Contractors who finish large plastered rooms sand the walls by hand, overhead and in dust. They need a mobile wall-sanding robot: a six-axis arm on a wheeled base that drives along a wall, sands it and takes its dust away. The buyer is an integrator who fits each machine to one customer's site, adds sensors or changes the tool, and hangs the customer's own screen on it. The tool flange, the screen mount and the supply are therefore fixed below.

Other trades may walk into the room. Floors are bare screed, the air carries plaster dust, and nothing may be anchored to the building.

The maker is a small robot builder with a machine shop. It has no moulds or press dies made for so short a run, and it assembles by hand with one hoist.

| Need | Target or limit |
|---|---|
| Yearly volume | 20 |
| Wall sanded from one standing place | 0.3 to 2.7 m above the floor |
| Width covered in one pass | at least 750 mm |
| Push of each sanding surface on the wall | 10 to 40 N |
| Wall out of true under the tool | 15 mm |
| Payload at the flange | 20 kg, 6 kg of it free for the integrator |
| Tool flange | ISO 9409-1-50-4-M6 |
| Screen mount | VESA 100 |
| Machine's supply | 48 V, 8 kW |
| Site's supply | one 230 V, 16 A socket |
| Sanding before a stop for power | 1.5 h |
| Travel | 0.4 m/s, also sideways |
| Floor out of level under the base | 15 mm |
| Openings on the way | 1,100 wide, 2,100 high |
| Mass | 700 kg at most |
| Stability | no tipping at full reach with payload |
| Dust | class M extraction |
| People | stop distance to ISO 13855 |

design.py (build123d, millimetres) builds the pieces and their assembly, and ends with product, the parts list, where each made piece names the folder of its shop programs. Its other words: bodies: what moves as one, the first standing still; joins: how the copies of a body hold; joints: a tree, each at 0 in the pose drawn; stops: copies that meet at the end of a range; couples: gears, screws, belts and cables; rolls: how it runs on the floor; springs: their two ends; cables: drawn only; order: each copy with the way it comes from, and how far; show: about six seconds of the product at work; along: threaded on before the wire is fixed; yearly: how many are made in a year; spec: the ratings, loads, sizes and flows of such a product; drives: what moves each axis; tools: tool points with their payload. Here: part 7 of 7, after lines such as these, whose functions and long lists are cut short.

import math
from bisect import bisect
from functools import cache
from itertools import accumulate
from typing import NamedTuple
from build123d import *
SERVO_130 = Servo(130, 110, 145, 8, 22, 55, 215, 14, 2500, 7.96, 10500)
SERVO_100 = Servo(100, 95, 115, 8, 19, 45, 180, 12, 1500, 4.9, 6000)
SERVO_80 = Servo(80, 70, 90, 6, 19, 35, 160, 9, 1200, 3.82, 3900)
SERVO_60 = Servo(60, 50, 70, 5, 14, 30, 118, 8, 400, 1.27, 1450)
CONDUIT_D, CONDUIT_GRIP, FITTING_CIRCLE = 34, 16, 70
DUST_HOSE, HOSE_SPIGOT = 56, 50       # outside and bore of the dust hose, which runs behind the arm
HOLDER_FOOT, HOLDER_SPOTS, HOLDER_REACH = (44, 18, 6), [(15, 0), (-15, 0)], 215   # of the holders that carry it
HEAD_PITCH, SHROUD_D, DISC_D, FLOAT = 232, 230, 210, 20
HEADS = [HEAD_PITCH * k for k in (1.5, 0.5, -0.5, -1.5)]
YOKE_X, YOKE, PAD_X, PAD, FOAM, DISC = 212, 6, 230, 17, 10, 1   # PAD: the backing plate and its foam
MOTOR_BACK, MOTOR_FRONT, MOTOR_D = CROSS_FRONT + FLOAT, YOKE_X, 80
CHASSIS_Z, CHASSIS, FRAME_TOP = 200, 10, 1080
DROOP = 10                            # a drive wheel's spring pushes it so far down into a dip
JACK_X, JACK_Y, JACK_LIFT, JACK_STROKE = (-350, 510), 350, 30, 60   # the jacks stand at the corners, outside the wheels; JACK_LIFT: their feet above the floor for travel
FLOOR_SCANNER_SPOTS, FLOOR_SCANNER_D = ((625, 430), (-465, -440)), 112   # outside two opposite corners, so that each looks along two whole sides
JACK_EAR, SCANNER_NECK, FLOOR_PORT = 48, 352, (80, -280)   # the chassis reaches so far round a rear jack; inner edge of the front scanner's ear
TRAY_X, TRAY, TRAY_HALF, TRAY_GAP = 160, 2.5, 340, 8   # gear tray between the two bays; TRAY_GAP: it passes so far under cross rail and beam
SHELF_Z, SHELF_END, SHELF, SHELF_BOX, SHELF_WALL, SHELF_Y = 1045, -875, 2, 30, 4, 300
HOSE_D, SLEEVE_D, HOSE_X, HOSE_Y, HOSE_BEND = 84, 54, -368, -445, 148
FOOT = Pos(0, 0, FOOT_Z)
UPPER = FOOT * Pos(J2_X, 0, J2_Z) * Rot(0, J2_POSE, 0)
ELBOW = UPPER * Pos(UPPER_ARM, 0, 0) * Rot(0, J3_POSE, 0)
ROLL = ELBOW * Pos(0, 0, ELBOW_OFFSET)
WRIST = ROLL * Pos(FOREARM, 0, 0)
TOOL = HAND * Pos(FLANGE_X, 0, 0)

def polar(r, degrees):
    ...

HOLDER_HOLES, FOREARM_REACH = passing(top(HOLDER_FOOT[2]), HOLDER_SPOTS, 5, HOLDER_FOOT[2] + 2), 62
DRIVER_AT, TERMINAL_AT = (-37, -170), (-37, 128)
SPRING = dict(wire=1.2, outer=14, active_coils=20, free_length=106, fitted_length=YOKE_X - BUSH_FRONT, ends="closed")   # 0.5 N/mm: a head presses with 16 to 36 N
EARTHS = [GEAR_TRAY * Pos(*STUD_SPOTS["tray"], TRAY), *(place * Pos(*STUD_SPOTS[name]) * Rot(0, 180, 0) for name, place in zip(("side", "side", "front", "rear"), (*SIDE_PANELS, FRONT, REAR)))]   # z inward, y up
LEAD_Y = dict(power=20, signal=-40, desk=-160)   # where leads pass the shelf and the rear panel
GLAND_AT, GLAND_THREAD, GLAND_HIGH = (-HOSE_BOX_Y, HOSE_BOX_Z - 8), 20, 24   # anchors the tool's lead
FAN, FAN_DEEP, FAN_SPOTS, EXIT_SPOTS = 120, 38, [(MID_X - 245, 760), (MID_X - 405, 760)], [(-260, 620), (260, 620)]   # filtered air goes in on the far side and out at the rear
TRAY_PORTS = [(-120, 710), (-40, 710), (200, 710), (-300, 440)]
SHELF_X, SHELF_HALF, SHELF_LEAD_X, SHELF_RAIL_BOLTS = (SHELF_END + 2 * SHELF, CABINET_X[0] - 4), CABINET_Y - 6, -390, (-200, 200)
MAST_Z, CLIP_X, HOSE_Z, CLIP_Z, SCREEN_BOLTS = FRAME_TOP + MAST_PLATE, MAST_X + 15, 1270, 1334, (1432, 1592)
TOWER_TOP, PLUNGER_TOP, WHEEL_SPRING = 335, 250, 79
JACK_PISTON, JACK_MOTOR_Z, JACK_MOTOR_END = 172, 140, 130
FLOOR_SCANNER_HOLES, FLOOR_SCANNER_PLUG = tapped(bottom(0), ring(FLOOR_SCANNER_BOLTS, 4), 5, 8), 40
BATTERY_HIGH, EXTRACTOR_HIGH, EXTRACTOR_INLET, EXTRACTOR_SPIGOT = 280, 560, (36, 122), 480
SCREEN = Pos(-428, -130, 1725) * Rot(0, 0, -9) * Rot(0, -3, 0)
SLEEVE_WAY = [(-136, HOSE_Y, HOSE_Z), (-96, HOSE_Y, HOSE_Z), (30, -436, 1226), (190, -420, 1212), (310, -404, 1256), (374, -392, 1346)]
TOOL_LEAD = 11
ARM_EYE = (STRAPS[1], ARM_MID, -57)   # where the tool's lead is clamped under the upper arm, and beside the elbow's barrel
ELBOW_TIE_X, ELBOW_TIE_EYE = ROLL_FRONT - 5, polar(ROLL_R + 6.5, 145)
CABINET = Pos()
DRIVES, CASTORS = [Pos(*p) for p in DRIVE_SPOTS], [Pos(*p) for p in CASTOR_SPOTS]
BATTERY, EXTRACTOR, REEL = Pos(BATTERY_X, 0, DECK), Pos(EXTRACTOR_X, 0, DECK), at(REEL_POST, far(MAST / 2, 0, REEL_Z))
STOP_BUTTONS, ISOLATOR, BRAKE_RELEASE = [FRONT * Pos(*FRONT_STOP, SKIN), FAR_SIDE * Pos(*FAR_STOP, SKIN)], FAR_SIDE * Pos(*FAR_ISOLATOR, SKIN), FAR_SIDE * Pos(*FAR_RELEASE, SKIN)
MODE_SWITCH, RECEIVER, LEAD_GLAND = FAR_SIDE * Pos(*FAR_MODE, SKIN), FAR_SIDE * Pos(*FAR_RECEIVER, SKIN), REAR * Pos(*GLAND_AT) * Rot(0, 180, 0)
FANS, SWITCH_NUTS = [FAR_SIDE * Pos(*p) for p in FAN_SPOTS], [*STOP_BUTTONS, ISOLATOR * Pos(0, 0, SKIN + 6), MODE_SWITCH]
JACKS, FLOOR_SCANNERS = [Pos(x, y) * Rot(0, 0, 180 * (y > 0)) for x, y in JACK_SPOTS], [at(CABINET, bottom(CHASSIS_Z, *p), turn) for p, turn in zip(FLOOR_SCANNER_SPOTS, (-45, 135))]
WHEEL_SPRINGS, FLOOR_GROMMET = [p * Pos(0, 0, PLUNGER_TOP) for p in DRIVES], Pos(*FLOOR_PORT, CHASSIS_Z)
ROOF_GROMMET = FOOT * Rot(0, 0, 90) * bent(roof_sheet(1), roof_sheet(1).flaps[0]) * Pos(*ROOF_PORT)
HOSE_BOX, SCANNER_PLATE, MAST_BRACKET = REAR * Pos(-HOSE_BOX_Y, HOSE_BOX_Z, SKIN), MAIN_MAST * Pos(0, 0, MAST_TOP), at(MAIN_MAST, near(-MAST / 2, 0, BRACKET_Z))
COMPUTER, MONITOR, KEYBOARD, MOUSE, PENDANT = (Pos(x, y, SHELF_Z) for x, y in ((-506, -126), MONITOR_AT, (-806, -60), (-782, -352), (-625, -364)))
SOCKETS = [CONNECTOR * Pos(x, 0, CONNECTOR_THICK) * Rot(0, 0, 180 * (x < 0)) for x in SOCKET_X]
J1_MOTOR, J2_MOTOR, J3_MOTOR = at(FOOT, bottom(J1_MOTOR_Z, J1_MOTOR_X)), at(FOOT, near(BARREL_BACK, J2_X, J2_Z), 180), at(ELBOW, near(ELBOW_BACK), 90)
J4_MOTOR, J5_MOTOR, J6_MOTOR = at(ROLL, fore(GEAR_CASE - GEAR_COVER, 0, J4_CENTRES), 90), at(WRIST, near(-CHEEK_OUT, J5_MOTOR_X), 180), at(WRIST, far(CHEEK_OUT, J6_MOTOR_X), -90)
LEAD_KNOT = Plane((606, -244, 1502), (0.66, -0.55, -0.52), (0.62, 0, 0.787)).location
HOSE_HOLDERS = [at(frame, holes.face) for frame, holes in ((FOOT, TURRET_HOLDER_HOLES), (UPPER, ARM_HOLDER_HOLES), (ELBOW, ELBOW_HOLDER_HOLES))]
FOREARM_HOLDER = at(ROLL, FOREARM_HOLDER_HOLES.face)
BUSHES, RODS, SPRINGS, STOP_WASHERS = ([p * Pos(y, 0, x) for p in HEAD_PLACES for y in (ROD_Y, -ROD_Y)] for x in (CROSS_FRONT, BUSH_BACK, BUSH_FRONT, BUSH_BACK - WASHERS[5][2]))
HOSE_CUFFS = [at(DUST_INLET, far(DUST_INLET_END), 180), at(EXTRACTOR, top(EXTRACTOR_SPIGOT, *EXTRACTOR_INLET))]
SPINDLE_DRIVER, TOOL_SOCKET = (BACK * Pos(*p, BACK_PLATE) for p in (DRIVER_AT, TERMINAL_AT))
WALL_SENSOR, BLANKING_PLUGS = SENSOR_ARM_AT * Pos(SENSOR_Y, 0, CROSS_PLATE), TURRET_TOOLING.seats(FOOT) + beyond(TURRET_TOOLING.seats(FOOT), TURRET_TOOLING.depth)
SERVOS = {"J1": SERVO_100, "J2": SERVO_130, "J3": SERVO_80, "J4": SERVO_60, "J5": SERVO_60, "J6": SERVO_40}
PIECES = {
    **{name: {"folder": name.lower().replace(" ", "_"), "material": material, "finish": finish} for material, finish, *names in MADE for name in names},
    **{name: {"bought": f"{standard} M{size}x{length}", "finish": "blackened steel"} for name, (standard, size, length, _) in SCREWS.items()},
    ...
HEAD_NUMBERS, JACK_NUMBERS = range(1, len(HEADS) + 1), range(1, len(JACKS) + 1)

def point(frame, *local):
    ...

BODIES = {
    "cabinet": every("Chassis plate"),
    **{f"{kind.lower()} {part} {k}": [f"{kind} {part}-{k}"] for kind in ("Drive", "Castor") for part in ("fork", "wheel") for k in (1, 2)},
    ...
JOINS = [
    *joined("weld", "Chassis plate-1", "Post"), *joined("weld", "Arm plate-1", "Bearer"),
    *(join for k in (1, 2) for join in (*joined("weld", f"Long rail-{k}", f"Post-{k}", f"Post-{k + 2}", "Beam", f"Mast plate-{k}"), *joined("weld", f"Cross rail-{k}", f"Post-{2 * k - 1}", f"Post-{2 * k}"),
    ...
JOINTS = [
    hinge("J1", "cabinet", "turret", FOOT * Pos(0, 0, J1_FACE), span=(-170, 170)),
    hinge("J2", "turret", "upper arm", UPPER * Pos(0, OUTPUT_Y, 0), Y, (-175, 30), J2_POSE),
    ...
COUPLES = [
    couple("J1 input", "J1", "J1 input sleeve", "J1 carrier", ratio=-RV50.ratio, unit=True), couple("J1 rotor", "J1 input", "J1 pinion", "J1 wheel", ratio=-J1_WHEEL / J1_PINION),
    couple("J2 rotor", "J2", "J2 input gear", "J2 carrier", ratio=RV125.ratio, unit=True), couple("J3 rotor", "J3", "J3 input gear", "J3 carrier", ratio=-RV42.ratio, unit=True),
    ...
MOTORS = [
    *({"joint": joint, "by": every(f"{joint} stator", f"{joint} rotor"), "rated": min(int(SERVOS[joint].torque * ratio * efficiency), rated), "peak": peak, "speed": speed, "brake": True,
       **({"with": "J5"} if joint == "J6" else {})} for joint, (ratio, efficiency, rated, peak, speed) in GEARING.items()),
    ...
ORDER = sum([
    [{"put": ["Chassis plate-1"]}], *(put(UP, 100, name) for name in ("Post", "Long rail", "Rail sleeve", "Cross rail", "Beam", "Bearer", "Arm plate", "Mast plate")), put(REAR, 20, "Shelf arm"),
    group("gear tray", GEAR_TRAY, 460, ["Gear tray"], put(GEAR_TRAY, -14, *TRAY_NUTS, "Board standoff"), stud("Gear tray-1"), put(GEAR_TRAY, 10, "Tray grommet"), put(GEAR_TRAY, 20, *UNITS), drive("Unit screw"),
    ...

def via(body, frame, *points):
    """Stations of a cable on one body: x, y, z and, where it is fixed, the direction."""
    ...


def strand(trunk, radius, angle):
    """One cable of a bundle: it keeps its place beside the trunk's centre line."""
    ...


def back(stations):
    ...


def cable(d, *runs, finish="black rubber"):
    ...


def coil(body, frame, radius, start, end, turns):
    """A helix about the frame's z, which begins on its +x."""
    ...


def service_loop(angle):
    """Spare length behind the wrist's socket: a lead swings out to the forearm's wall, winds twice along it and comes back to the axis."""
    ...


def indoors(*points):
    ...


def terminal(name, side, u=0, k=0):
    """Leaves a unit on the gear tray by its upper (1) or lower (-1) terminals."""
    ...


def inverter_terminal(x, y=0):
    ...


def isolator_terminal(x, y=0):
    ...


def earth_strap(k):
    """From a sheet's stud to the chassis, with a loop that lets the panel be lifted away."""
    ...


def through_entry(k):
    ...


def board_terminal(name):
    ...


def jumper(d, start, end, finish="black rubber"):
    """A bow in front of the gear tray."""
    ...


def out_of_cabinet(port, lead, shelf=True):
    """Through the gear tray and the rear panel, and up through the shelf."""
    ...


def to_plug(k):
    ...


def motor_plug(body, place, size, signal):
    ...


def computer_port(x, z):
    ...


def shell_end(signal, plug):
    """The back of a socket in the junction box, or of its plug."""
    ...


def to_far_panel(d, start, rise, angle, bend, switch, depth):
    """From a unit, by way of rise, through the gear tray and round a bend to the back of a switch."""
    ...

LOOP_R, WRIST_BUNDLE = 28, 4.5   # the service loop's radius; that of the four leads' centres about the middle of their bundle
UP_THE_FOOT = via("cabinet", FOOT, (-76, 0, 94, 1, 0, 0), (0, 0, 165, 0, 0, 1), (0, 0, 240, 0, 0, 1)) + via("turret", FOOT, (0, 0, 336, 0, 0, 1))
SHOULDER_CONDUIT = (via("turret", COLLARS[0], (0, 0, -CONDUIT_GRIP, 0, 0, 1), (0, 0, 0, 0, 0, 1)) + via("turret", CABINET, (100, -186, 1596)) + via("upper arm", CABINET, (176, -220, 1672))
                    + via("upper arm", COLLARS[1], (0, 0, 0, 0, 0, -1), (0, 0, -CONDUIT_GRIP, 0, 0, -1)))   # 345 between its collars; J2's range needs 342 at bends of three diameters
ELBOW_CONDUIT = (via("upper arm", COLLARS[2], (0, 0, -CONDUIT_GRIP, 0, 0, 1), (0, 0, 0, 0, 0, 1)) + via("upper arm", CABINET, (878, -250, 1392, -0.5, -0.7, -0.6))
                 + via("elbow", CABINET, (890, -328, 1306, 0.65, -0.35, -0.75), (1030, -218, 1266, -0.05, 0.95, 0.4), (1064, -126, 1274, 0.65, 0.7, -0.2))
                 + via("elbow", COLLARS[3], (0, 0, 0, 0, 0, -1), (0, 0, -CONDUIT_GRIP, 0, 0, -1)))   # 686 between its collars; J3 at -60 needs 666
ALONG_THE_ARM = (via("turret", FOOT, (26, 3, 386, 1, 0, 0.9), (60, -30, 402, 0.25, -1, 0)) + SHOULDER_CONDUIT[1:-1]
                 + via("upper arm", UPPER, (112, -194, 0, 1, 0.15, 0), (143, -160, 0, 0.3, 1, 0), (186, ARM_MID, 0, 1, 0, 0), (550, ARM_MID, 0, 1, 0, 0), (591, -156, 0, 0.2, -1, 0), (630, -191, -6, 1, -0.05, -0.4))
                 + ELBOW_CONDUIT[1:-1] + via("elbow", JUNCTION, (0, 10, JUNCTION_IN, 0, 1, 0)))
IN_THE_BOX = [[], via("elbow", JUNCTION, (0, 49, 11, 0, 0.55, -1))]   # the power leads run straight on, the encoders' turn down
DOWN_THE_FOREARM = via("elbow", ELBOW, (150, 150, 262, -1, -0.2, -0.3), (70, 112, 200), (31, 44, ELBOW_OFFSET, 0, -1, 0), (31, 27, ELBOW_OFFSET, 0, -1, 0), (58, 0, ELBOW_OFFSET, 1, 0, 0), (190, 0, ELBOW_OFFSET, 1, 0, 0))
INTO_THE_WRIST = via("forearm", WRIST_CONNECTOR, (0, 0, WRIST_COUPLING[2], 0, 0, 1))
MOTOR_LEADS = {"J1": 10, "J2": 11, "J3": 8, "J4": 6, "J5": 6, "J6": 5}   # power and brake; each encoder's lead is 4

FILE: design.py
LAST_RUNS = {   # to the power plug, and to the signal plug
    "J1": [via("turret", FOOT, (22, -8, 386)) + through_entry(0) + via("turret", FOOT, (48, 100, 440), (16, 50, 484)) + motor_plug("turret", J1_MOTOR, SERVO_100, False),
           via("turret", FOOT, (22, -8, 374)) + through_entry(3) + via("turret", FOOT, (22, 104, 420), (-6, 50, 514)) + motor_plug("turret", J1_MOTOR, SERVO_100, True)],
    "J2": [via("turret", FOOT, (42, -12, 390)) + through_entry(1) + via("turret", FOOT, (66, 146, 436), (46, 196, 514)) + motor_plug("turret", J2_MOTOR, SERVO_130, False),
           via("turret", FOOT, (50, -4, 378)) + through_entry(2) + via("turret", FOOT, (76, 190, 424), (66, 240, 520)) + motor_plug("turret", J2_MOTOR, SERVO_130, True)],
    "J3": [via("elbow", ELBOW, (180, 182, 262), (40, 140, 140)) + motor_plug("elbow", J3_MOTOR, SERVO_80, False), via("elbow", ELBOW, (196, 164, 226), (30, 166, 130)) + motor_plug("elbow", J3_MOTOR, SERVO_80, True)],
    "J4": [via("elbow", ELBOW, (186, 166, 296), (60, 84, 308), (-2, 24, 312)) + motor_plug("elbow", J4_MOTOR, SERVO_60, False),
           via("elbow", ELBOW, (196, 156, 250), (50, 88, 294), (-28, 24, 302)) + motor_plug("elbow", J4_MOTOR, SERVO_60, True)],
    "J5": [motor_plug("forearm", J5_MOTOR, SERVO_60, False), via("forearm", WRIST, (-236, 4, -15, 1, 0.2, -0.2), (-213, 26, -21, 0.1, 1, 0), (-209.5, 43, -7.2, 0, 0.2, 1))],
    "J6": [via("forearm", WRIST, (-236, -5, 12, 1, 0, 0.3), (-214, -5, 25), (-185, -5, 38, 1, 0, 0), (-150, -5, 36.5), (-129.3, -5, 24.5, 1, 0, -0.6)),
           via("forearm", WRIST, (-236, -10, 8, 1, -0.1, 0.5), (-213, -14, 25), (-185, -23, 38, 1, 0, 0), (-148, -23, 36.5), (-124, -23, 22.7, 0.6, 0, -1))]}

def arm_leads(k, joint, signal):
    """From the foot's socket to one servo: in one length to J1 and J2, parted at the elbow's connectors for the others, and again at the wrist's for J5 and J6."""
    turn, last = 2 * k + signal, LAST_RUNS[joint][signal]
    first = via("cabinet", SOCKETS[signal], (0, (7 * k - 17.5) * (2 * signal - 1), -14, 0, 0, -1)) + strand(UP_THE_FOOT, 14, 30 * turn + 120)
    if k < 2:
        lengths = [first + last]
    else:
        spread = (8.5, 3)[signal]
        onward = strand(shell_end(signal, True), spread, 45 * turn)
        lengths = [first + strand(ALONG_THE_ARM, 8.5, 45 * turn) + strand(IN_THE_BOX[signal] + shell_end(signal, False), spread, 45 * turn),
                   *([onward + last] if k < 4 else [onward + strand(DOWN_THE_FOREARM, WRIST_BUNDLE, 90 * turn) + service_loop(90 * turn + 90), strand(INTO_THE_WRIST, WRIST_BUNDLE, 90 * turn) + last])]
    return [cable(4 if signal else MOTOR_LEADS[joint], length) for length in lengths]


def drive_lead(k, joint, signal):
    """From one drive to its plug at the foot."""
    lead = "signal" if signal else "power"
    start = terminal("Large drive" if k < 3 else "Small drive", -1, 10 if signal else -8, k % 3)
    port = TRAY_PORTS[signal][0]
    trunk = out_of_cabinet(signal, lead) + to_plug(signal)
    return cable(4 if signal else MOTOR_LEADS[joint], start, indoors((TRAY_X + 262 + 6 * k, (start[0][1].Y + port) / 2, 764)), strand(trunk, 11.5, 60 * k)[:-1], strand(trunk, 6, 60 * k)[-1:])


def head_lead(k):
    """From the spindle driver to one head's motor, with a loop for its float; the second arches high over its head."""
    z, port = HEADS[k - 1], DRIVER_AT[1] + 45 - 30 * (k - 1)
    rise, loop = ((96 + 3 * k, -66, z + 62), [(140, -26, z + 68), (166, 0, z + MOTOR_D / 2, 0, 0, -1)]) if k != 2 else ((50, -92, z + 50), [(118, -70, z + 98), (176, -26, z + 84), (188, 0, z + MOTOR_D / 2, 0, 0, -1)])
    return cable(6, via("tool", TOOL, (46, DRIVER_AT[0] - 18, port, 0, -1, 0), (52 + 2 * k, -94, port + math.copysign(42, z + 54 - port)), rise), via(f"head {k}", TOOL, *loop),
                 finish=PALE if k == 2 else "#55585a rubber")


def to_floor(angle):
    """From the gear tray, by its lowest port, down through the chassis."""
    return strand(LOW_PORT + indoors((*FLOOR_PORT, 340, 0, 0, -1), (*FLOOR_PORT, CHASSIS_Z - 4, 0, 0, -1)), 10, angle)


def jack_plug(k, x):
    return via("cabinet", JACKS[k], (x, JACK_MOTOR_END, JACK_MOTOR_Z, 0, 1, 0))


def through_ring(body, holder, reach, side):
    return via(body, holder, *((side * x, 0, reach, side, 0, 0) for x in (-9, 9)))


DRIVE_UNITS = [(name, k) for name in ("Large drive", "Small drive") for k in range(3)]
LOW_PORT = indoors((TRAY_X + 110, TRAY_PORTS[3][0], TRAY_PORTS[3][1] + 12, -1, 0, -0.3), (TRAY_X + 10, *TRAY_PORTS[3], -1, 0, 0), (TRAY_X - 6, *TRAY_PORTS[3], -1, 0, 0))
DESK_PORT = out_of_cabinet(2, "desk")
# The tool's lead is anchored in its gland and clamped at the inner strap and the elbow tie, so that each of its three spans has slack of its own.
#   Sleeve to upper arm: a close-wound retractile coil in the foot of the grey hose, 297 long when closed. The strokes draw 470 from it; it gives 570 at three times that length, and its top then
#   still lies 300 short of the sleeve. Upper arm to elbow: a bow of 880, of which J3's whole range needs 760. Elbow to tool: a loop of 1280 under the wrist, between ends that the strokes part by 720 at most.
COIL_R, COIL_PITCH, COIL_TURNS, COIL_Z = 25, 12, 27, GLAND_AT[1] + 4
COIL_TOP = COIL_Z + COIL_TURNS * COIL_PITCH
TOOL_LEAD_WAY = (via("cabinet", LEAD_GLAND, (0, 0, GLAND_HIGH, 0, 0, -1), (0, 0, -10, 0, 0, -1)) + indoors((-358, -314, GLAND_AT[1]), (HOSE_X - 16, -400, GLAND_AT[1]))
                 + coil("cabinet", Pos(HOSE_X, HOSE_Y) * Rot(0, 0, 180), COIL_R, COIL_Z, COIL_TOP, COIL_TURNS)
                 + indoors((HOSE_X, HOSE_Y - 26, COIL_TOP + 24, 0.75, 0, 0.65), (HOSE_X + 10, HOSE_Y, COIL_TOP + 160, 0, 0, 1), (HOSE_X + 10, HOSE_Y, HOSE_Z - HOSE_BEND, 0, 0, 1), (HOSE_X + HOSE_BEND, HOSE_Y, HOSE_Z, 1, 0, 0),
                           (*SLEEVE_WAY[1], 1, 0, 0), *SLEEVE_WAY[2:-1], (*SLEEVE_WAY[-1], 0.2, 0.25, 0.9))
                 + via("upper arm", CABINET, (410, -166, 1586, 0.15, 0.8, 0.7)) + via("upper arm", UPPER, (*ARM_EYE, 1, 0, 0)) + via("upper arm", CABINET, (536, -168, 1570)) + via("upper arm", LEAD_KNOT, (0, 0, 0, 1, 0, 0))
                 + via("elbow", CABINET, (690, -286, 1440), (782, -220, 1426), (836, -122, 1429), (925, -100, 1410), (1006, -88, 1334)) + via("elbow", ROLL, (ELBOW_TIE_X, *ELBOW_TIE_EYE, 1, 0, 0))
                 + via("forearm", CABINET, (962, -84, 920)) + via("wrist", CABINET, (942, -84, 690), (884, -100, 550), (840, -106, 446, -0.1, 0, -1), (876, -112, 404, 1, -0.1, 0), (914, -116, 440, 0.2, 0, 1))
                 + via("tool", TOOL, (24, -96, -30)) + via("tool", TOOL_SOCKET, (0, -60, 22, 0, 1, 0)))
RED, GREEN, PALE = "#b02a24 rubber", "#5a9a2a rubber", "#c9cbcc rubber"
# Rails.  48 V, 300 A: battery, by its own fuse and the isolator, to the inverter (181 A); from the isolator's 80 A fuse, in 16 mm2, through the DC contactor to the fuse block.
#   Each of its four fuses has its own feed to the bus hub: tool 30 A in 4 mm2, each drive wheel and the jacks 15 A in 2.5 mm2. The minus comes back in 16 mm2, by the fuse block's rail to the battery.
#   230 V, 35 A and twice that for 5 s: inverter to the RCD, and by its 32 A breaker and the contactor to the branch breakers, all in 6 mm2. From these each drive has its own feed:
#   the large ones 20 A in 2.5 mm2, the small ones 6 A in 0.75 mm2. The 16 A breaker feeds the extractor through its contactor, in 1.5 mm2; the 6 A breaker the 24 V supply and the computer.
#   Those three take 2.9 kW, which leaves the arm 5.1 kW, and 13 kW for 5 s; within its limits it takes 2.5 kW at most.
#   The controller runs the extractor only while the spindles turn, and 10 s longer. At rest the machine takes 0.5 kW: 14 h on a charge, and 3.1 kW of the lead's 3.7 charge it in 2.5 h.
#   The reel's lead charges the battery through the isolator's two mains poles and the inverter, so that the one isolator makes the whole machine dead.
#   The lead is paid right out for charging; left on the drum, it trips the reel's thermal cut-out.
#   24 V, 10 A: supply to the controller, the safety relay with the three contactors' coils, the floor scanners and the radio receiver, the brake board (5 A fuse), the two fans and the pendant's charging lead.
#   The computer feeds monitor, touch screen, scanner, keyboard and mouse.
# Earth.  The inverter's terminal goes to the gear tray's stud; the tray and each of the four panels has a stud and a strap to the chassis. The arm is earthed by the sockets and its motors' leads.
# Servos. J1 to J3: large drives 1 to 3 (45 A peak, 2.5 to 1 mm2, on the plug's nine 40 A poles); J4 to J6: small drives 1 to 3 (10 A peak, 0.75 mm2), on 9 of its 10 A poles, and the brakes on 12.
#   Each has a power lead, which also carries its brake's pair from a channel of the brake board, and an encoder lead: drive, plugs and sockets at the foot, J1's tube, then the turret's cable entry,
#   or the conduits, the two connectors on the junction box, the liner in J4's hollow shaft and the connector in the forearm. J5 and J6 have flying leads, fitted on the bench.
#   Each encoder has six cores of its own from its drive: a 5 V pair, a data pair and a battery pair.
#   Poles in use: foot, signal, 36 of 42; elbow, power, 20 of 25 (J3 takes 6 A, and 18 at its peak); elbow, encoders, 24 of 26; wrist 22 of 23, and the encoders' screens on the last.
#   A control lead runs from drive to drive with the controller's bus, the safe inputs and the brake outputs.
# Bus.    The controller's CAN bus joins the 48 V in the bus hub. Hybrid leads take both to each drive wheel, to the chain of four jacks, and through hose and sleeve to the tool's socket and the
#   spindle driver, which feeds the four head motors and reports the wall sensor. The radio receiver puts the pendant's keys on the same bus.
# Stop.   Category 1. The buttons on the front panel, the far panel and the pendant, a lost radio link, and the two floor scanners open the safety relay. Its instant contacts make the drives ramp down and
#   set their brakes, and tell the controller. 0.8 s later, whatever the software does, its other contacts open safe torque off, the three contactors and, two in series, the rail of all six brake coils.
#   Each drive wheel brakes when its 48 V goes. The keyed release box on the far panel frees one brake at a time from outside.
# Guard.  Each floor scanner sees three quarters of a turn from its corner, with no wheel or jack in the way. While the arm works, their field reaches 5.1 m from J1, or to the walls: 2350 of reach with
#   the tool's end, 1440 of approach in 0.9 s, 1160 for a scan plane 105 high (ISO 13855) and 100 of tolerance. That is 5.5 m of a scanner's 7. While the cabinet travels, it covers the way ahead.
#   Only strips of 65, along the front panel and behind the sill under the shelf, are unseen, and nobody can stand in either.
# Modes.  The key on the far panel chooses. Run: the relay closes only when the field is clear and the pendant's reset is pressed and let go, so the operator walks out with the pendant and starts from there.
#   Teach: the scanners are passed over, and the relay stays closed only while the enabling switch is held in its middle position. The spindles stay off, and the drives' second safe speed, 6 degrees
#   a second, keeps a jogged axis under 250 mm/s at the tool. Keyboard and screens are used with the arm stopped, or in this mode.
#   The relay's inputs: three stops, two scanners, enabling switch, mode key, reset and the contactors' mirror contacts, nine of ten.
# The two conduits and the dust hose bend with the arm, and are listed here with the cables
# The dust hose is an antistatic stretch hose, 50 bore, that pulls out to three times its length between its cuffs and rings
CABLES = [
    cable(16, via("cabinet", BATTERY, (90, -150, BATTERY_HIGH + 16, 0, 0, 1)), indoors((480, -110, 720), (476, 130, 916)), back(isolator_terminal(-24, 20)), finish=RED),
    cable(16, isolator_terminal(24, -20), indoors((424, 256, 820)), inverter_terminal(115, -30), finish=RED),
    cable(10, isolator_terminal(24, 20), indoors((430, 60, 944), (452, -190, 860), (400, -310, 660)), back(terminal("DC contactor", 1, -6)), finish=RED),
    cable(16, via("cabinet", BATTERY, (90, -90, BATTERY_HIGH + 16, 0, 0, 1)), indoors((476, -10, 640), (440, 200, 746)), inverter_terminal(75, -30)),
    cable(10, via("cabinet", BATTERY, (82, -90, BATTERY_HIGH + 16, -0.4, 0, 1), (20, -150, BATTERY_HIGH + 84)), back(terminal("Fuse block", -1, -12))),
    jumper(10, terminal("DC contactor", -1, -14), terminal("Fuse block", -1, 16), RED), jumper(10, terminal("Fuse block", 1, -16), terminal("Bus hub", -1, -22)),
    *(jumper(d, terminal("Fuse block", 1, 7 * k - 4), terminal("Bus hub", -1, 10 * k - 8), RED) for k, d in enumerate((6, 5, 5, 5))),
    jumper(4, terminal("Safety relay", -1, -24), terminal("DC contactor", -1, 8)),
    cable(14, terminal("Breaker", 1, -12), indoors((320, 180, 684), (334, 244, 716)), inverter_terminal(0, -20)),
    cable(5, back(inverter_terminal(-125, -35)), indoors((214, 260, 680, 0.3, -1, 0), (244, 246, 640, 0.2, 0, -1), (246, 244, 536, 0, 0, -1), (196, 226, 470, -0.2, -0.4, -1), (202, 100, 300, 0, -1, -0.5)),
          via("cabinet", EARTHS[0], (0, 0, 12 - TRAY, 0, 0, -1)), finish=GREEN),
    *map(earth_strap, range(len(EARTHS))),
    jumper(14, terminal("Breaker", -1, -18), terminal("Contactor", -1, 6)), jumper(14, terminal("Contactor", 1, -12), terminal("Branch breaker", -1, 42)),
    *(jumper(10 if k < 3 else 7, terminal("Branch breaker", 1, 11 * k - 27), terminal(name, 1, 0, copy)) for k, (name, copy) in enumerate(DRIVE_UNITS)),
    jumper(7, terminal("Breaker", -1, 10), terminal("Supply", -1)), jumper(8, terminal("Breaker", -1, -2), terminal("Extractor contactor", -1, 6)),
    jumper(4, terminal("Controller", -1, -10), terminal("Extractor contactor", 1, -7)), jumper(4, terminal("Safety relay", 1, -14), terminal("Extractor contactor", -1, -6)),   # the two ends of its coil
    *(jumper(4, terminal(a, 1, 12, i), terminal(b, 1, -12, k)) for (a, i), (b, k) in zip(DRIVE_UNITS, DRIVE_UNITS[1:])),
    jumper(5, terminal("Controller", 1), terminal("Small drive", 1, 12, 2)), jumper(4, terminal("Supply", 1, -6), terminal("Controller", -1, -20)), jumper(4, terminal("Supply", 1, 4), terminal("Safety relay", 1, -25)),
    jumper(4, terminal("Safety relay", -1, -8), terminal("Contactor", -1, -10)), jumper(4, terminal("Supply", 1, -14), board_terminal("supply")),
    jumper(5, terminal("Safety relay", -1, -16), board_terminal("safety")),   # the brake coils' rail, out and back
    jumper(5, terminal("Safety relay", 1, -20), terminal("Small drive", -1, 1, 2)),   # safe stop, the choice of safe speed, and safe torque off
    jumper(4, terminal("Safety relay", 1, -8), terminal("Controller", -1, -30)), jumper(5, terminal("Large drive", -1, 22, 2), board_terminal("commands")),
    cable(5, terminal("Controller", -1, 20), indoors((300, 220, 780), (256, 130, 760, 0, -1, 0), (256, -200, 760, 0, -1, 0), (268, -240, 734)), back(terminal("Bus hub", 1, 22))),
    *(cable(4, terminal("Supply", -1, 14 * side), indoors((330 + 20 * side, 90, 528), (340 + 30 * side, 236, 640)), via("cabinet", fan, (-40 * side, -FAN / 2 + 4, -FAN_DEEP, 0, 0, 1))) for side, fan in zip((-1, 1), FANS)),
    cable(5, via("cabinet", STOP_BUTTONS[0], (0, 0, -44, 0, 0, -1)), indoors((462, 20, 860), (400, 100, 650)), back(terminal("Safety relay", 1))),
    to_far_panel(5, terminal("Safety relay", 1, 8), [(390, 140, 640)], 40, (-60, 222, 850), STOP_BUTTONS[1], 44),
    to_far_panel(4, terminal("Safety relay", 1, 16), [(396, 150, 644)], 80, (-70, 230, 810), MODE_SWITCH, 44),
    to_far_panel(6, terminal("Safety relay", 1, 24), [(402, 160, 648)], 160, (60, 250, 730), RECEIVER * Pos(4, 0), 12),   # its supply, and the pendant's stop, enable and reset
    to_far_panel(4, terminal("Controller", -1, 30), [(390, 236, 776)], 200, (64, 246, 744), RECEIVER * Pos(-4, 0), 12),   # the pendant's keys
    to_far_panel(6, board_terminal("release"), [(300, -90, 530), (410, 100, 640)], 300, (50, 240, 820), BRAKE_RELEASE, 12),
    *(cable(5, terminal("Safety relay", -1, u), indoors((340, 20, 520), (350, -250, 510)), to_floor(angle), indoors(*run), via("cabinet", scanner, (-FLOOR_SCANNER_D / 2, 0, FLOOR_SCANNER_PLUG, 1, 0, 0)))
      for scanner, u, angle, run in zip(FLOOR_SCANNERS, (10, 20), (144, 216), ([(190, -170, 170), (470, 60, 190), (560, 250, 160), (562, 340, 160)], [(20, -180, 170), (-300, -150, 190), (-382, -262, 170), (-402, -350, 160)]))),
    cable(8, board_terminal("brakes"), indoors((330, -186, 545), (440, -170, 630), (420, -126, 702)), out_of_cabinet(0, "power"), to_plug(0)),
    *(drive_lead(k, joint, signal) for k, joint in enumerate(SERVOS) for signal in (0, 1)), *(lead for k, joint in enumerate(SERVOS) for signal in (0, 1) for lead in arm_leads(k, joint, signal)),
    cable(CONDUIT_D, SHOULDER_CONDUIT), cable(CONDUIT_D, ELBOW_CONDUIT),
    cable(9, terminal("Bus hub", 1, -22), indoors((340, -300, 660), (380, -305, 480)), via("cabinet", DRIVES[0], (0, 0, TOWER_TOP, 0, 0, -1))),
    cable(9, terminal("Bus hub", 1, -11), indoors((330, -286, 660), (350, -296, 510)), strand(LOW_PORT, 10, 0), indoors((112, -250, 440, 0, 1, 0), (112, 210, 440, 0, 1, 0), (-60, 305, 440, -1, 0, 0)),
          via("cabinet", DRIVES[1], (0, 0, TOWER_TOP, 0, 0, -1))),
    cable(7, terminal("Bus hub", 1, -1), indoors((340, -276, 660), (366, -306, 500)), to_floor(288), indoors((30, -200, 156), (-280, -150, 176)), back(jack_plug(0, 10))),
    cable(7, jack_plug(0, -10), back(jack_plug(2, 10))), cable(7, jack_plug(3, -10), back(jack_plug(1, 10))),
    cable(7, jack_plug(2, -10), indoors((-240, 140, CHASSIS_Z - 4, 1, 0, 0), (400, 140, CHASSIS_Z - 4, 1, 0, 0)), back(jack_plug(3, 10))),
    cable(8, terminal("Extractor contactor", 1, 6), indoors((386, 130, 714), (420, 170, 712)), strand(DESK_PORT, 12, 0)[:2], via("cabinet", EXTRACTOR, (*polar(85, 10), 490, -1, -0.2, 0))),
    cable(TOOL_LEAD, terminal("Bus hub", 1, 10), indoors((350, -270, 660), (366, -310, 510)), strand(LOW_PORT, 10, 72), indoors((-80, -290, 330)), TOOL_LEAD_WAY, finish="#2e3032 rubber"),
    cable(5, via("upper arm", LEAD_KNOT, (-4, 8, 44, 0, 0, -1), (-4, 8, 0, 0, 0, -1), (-2, 0, -8, 0.2, -1, 0), (1, -8, 0, 0.2, 0, 1), (8, -2, 9, 0.8, 0.5, 0.2), (44, 0, 16), (105, 0, 44, 0.8, 0, 0.6))),   # a cord knotted round the bow
    cable(9, via("tool", TOOL_SOCKET, (-17, -10, 22, -1, 0, 0)), via("tool", TOOL, (44, -112, 60), (20, -112, -80), (-56, -90, -170), (-86, -84, -250), (-50, -76, -292), (10, -62, -280)),
          via("tool", SPINDLE_DRIVER, (0, -62, 24, 0, 1, 0)), finish="#55585a rubber"),
    *map(head_lead, HEAD_NUMBERS),
    cable(4, via("tool", SPINDLE_DRIVER, (0, 62, 30, 0, 1, 0)), via("tool", TOOL, (66, -52, -60), (120, -92, -56)), via("tool", WALL_SENSOR, (0, -27, 30, 0, 1, 0)), finish="#55585a rubber"),
    cable(7, terminal("Breaker", -1, 22), indoors((370, 226, 580), (420, 204, 660)), strand(DESK_PORT, 12, 120)[:5], indoors((-410, -170, 800), (-486, -172, 890), (-420, -168, 980)), strand(DESK_PORT, 12, 120)[-1:],
          indoors((-400, -60, 1170), (-386, 96, 1170), (-424, 118, 1166)), computer_port(50, 120)[1:]),
    cable(5, terminal("Controller", -1), indoors((420, 200, 760)), strand(DESK_PORT, 12, 240), indoors((-404, -60, 1190), (-400, 90, 1210)), computer_port(50, 160)),
    cable(6, terminal("Supply", 1, 14), indoors((400, 120, 650)), out_of_cabinet(2, "desk", False), indoors((-432, -290, 820), (-500, -350, 740), (-546, -390, 844), (-495, -412, 950), (-476, -412, 1040)),
          via("cabinet", PENDANT, (90, 0, 18, -1, 0, 0))),
    cable(3, via("cabinet", MOUSE, (52, -11, 6, 0.45, -1, 0)), indoors((-712, -406, 1040), (-685, -406, 1000), (-637, -380, 882), (-557, -350, 819), (-453, -290, 806), (SHELF_LEAD_X, LEAD_Y["desk"], 1000, 0, 0, 1),
                                                                    (SHELF_LEAD_X, LEAD_Y["desk"], SHELF_Z + 10, 0, 0, 1), (-406, -60, 1120), (-406, 84, 1120)), computer_port(20, 70)),
    cable(4, via("cabinet", KEYBOARD, (40, 220, 12, 0, 1, 0)), indoors((-716, 384, 1052, 0.4, 1, 0), (-690, 410, 1020, 0.2, 0, -1), (-620, 340, 890), (-520, 160, 850), (-430, -60, 900)), strand(DESK_PORT, 12, 30)[-2:],
          indoors((-404, -70, 1140), (-410, 110, 1130), (-500, 150, 1116)), via("cabinet", COMPUTER, (-40, 200, 70, 0, -1, 0))),
    cable(7, via("cabinet", MONITOR, (54, 90, 190, 1, 0, 0)), indoors((-630, 10, 1220), (-600, 120, 1200)), via("cabinet", COMPUTER, (-40, 200, 150, 0, -1, 0))),
    cable(6, via("cabinet", SCREEN, (32, 120, -121, 0.3, 0, -1)), indoors((-350, 20, 1490), (-410, 120, 1340)), computer_port(20, 250)),
    cable(8, via("cabinet", SCANNER_PLATE, (-50, 0, 28, -1, 0, 0)), indoors((-312, -346, 1920), (-290, -312, 1835), (-284, -262, 1640), (-370, -120, 1440), (-390, 110, 1340)),
          computer_port(50, 290)),
    cable(9, via("cabinet", REEL, (0, 65, 6, 0, 1, 0)), indoors((-246, 394, 1246), (-310, 330, 1200), (-372, 100, 1190)), back(out_of_cabinet(1, "signal")), indoors((430, 30, 730), (466, 220, 860)),
          back(isolator_terminal(-24, -20))),
    cable(9, isolator_terminal(0, -28), indoors((410, 280, 830), (372, 310, 730)), inverter_terminal(30, 0)),
    cable(DUST_HOSE, via("tool", HOSE_CUFFS[0], (0, 0, 2, 0, 0, 1), (0, 0, 24, 0, 0, 1)), via("tool", CABINET, (1010, 270, 730, -0.3, 0, 1)), through_ring("forearm", FOREARM_HOLDER, FOREARM_REACH, -1),
          via("elbow", ELBOW, (240, 216, 256, -1, 0.4, 0)), through_ring("elbow", HOSE_HOLDERS[2], HOLDER_REACH, -1), through_ring("upper arm", HOSE_HOLDERS[1], HOLDER_REACH, -1),
          via("turret", FOOT, (270, 256, 456, -1, 0.15, 0)), through_ring("turret", HOSE_HOLDERS[0], HOLDER_REACH, -1), indoors((-24, 316, 1420, -0.3, 0.15, -1)),
          via("cabinet", ROOF_GROMMET, (0, 0, 12, 0, 0, -1), (0, 0, -12, 0, 0, -1)), via("cabinet", HOSE_CUFFS[1], (0, 0, 24, 0, 0, -1), (0, 0, 2, 0, 0, -1)), finish="#4a4c4e rubber")]

STROKES = [(0, -36, 34, 0, 2, 35), (0, -79, 54, 0, 25, 35), (0, -114, 51, 0, 63, 35), (-30, -106, 36, -48, 59, 74), (0, -118, 47, 0, 71, 35), (30, -106, 36, 48, 59, -4), (28, -78, 45, 29, 30, 25),
           (22, -35, 29, 22, 7, 37), (0, 0, 0, 0, 0, 0)]   # J1 to J6 with the pads flat on the wall and the row slanted by 35 degrees: up, along the wall, which is the pass, and down


def jacks(travel):
    return {f"jack {k}": travel for k in JACK_NUMBERS}


def spindles(angle):
    return {f"spindle {k}": angle * (-1) ** k for k in HEAD_NUMBERS}


product = {
    "name": "Wall-sanding robot",
    "yearly": 20,
    "pieces": PIECES,
    "bodies": BODIES,
    "joins": JOINS,
    "joints": JOINTS,
    "couples": COUPLES,
    "drives": MOTORS,
    "stops": [{"joint": f"float {k}", "at": end, "between": pair} for k in HEAD_NUMBERS
              for end, pair in ((0, [f"Stop washer-{2 * k}", f"Linear bush-{2 * k}"]), (-FLOAT, [f"Head motor-{k}", f"Cross plate-{k}"]))]
    + [{"joint": f"jack {k}", "at": end, "between": [f"Jack foot-{k}", f"Jack-{k}"]} for k in JACK_NUMBERS for end in (0, -JACK_STROKE)]
    + [{"joint": f"droop {k}", "at": end, "between": [f"Drive head-{k}", f"Drive mount-{k}"]} for k in (1, 2) for end in (0, -DROOP)]
    + [{"joint": "bin", "at": 0, "between": ["Dust bin-1", "Dust extractor-1"]}],
    "springs": [{"copy": f"Float spring-{k + 1}", "from": ["tool", point(place)], "to": [f"head {k // 2 + 1}", point(place, 0, 0, SPRING["fitted_length"])]} for k, place in enumerate(SPRINGS)]
    + [{"copy": f"Wheel spring-{k}", "from": ["cabinet", point(place, 0, 0, WHEEL_SPRING)], "to": [f"drive head {k}", point(place)]} for k, place in enumerate(WHEEL_SPRINGS, 1)],
    "rolls": {"along": [1, 0, 0], "wheels": [[f"{joint} {k}", f"{kind} wheel-{k}"] for joint, kind in (("travel", "Drive"), ("castor", "Castor")) for k in (1, 2)]},
    "tools": [{"on": "Tool flange-1", "at": point(TOOL, PAD_X + PAD + DISC, 0, 0), "payload_kg": 6}],   # the arm's 20 kg, less the sanding tool
    "order": ORDER,
    "cables": CABLES,
    "show": [{"move": jacks(-JACK_LIFT), "seconds": 1},
             *({"move": {**dict(zip(SERVOS, angles)), **spindles(720 * step), **{f"float {k}": -FLOAT / 2 * any(angles) for k in HEAD_NUMBERS}, **jacks(-JACK_LIFT)}, "seconds": 0.8, "steady": True}
               for step, angles in enumerate(STROKES, 1)),
             {"move": {**spindles(720 * len(STROKES)), **jacks(0)}, "seconds": 1}],
    "spec": {"grams": 550000, "volts": 48, "watts": 8000,
             "mates": [["Tool flange-1", "PCD 50"], ["Screen arm-1", "VESA 100"]]},
}
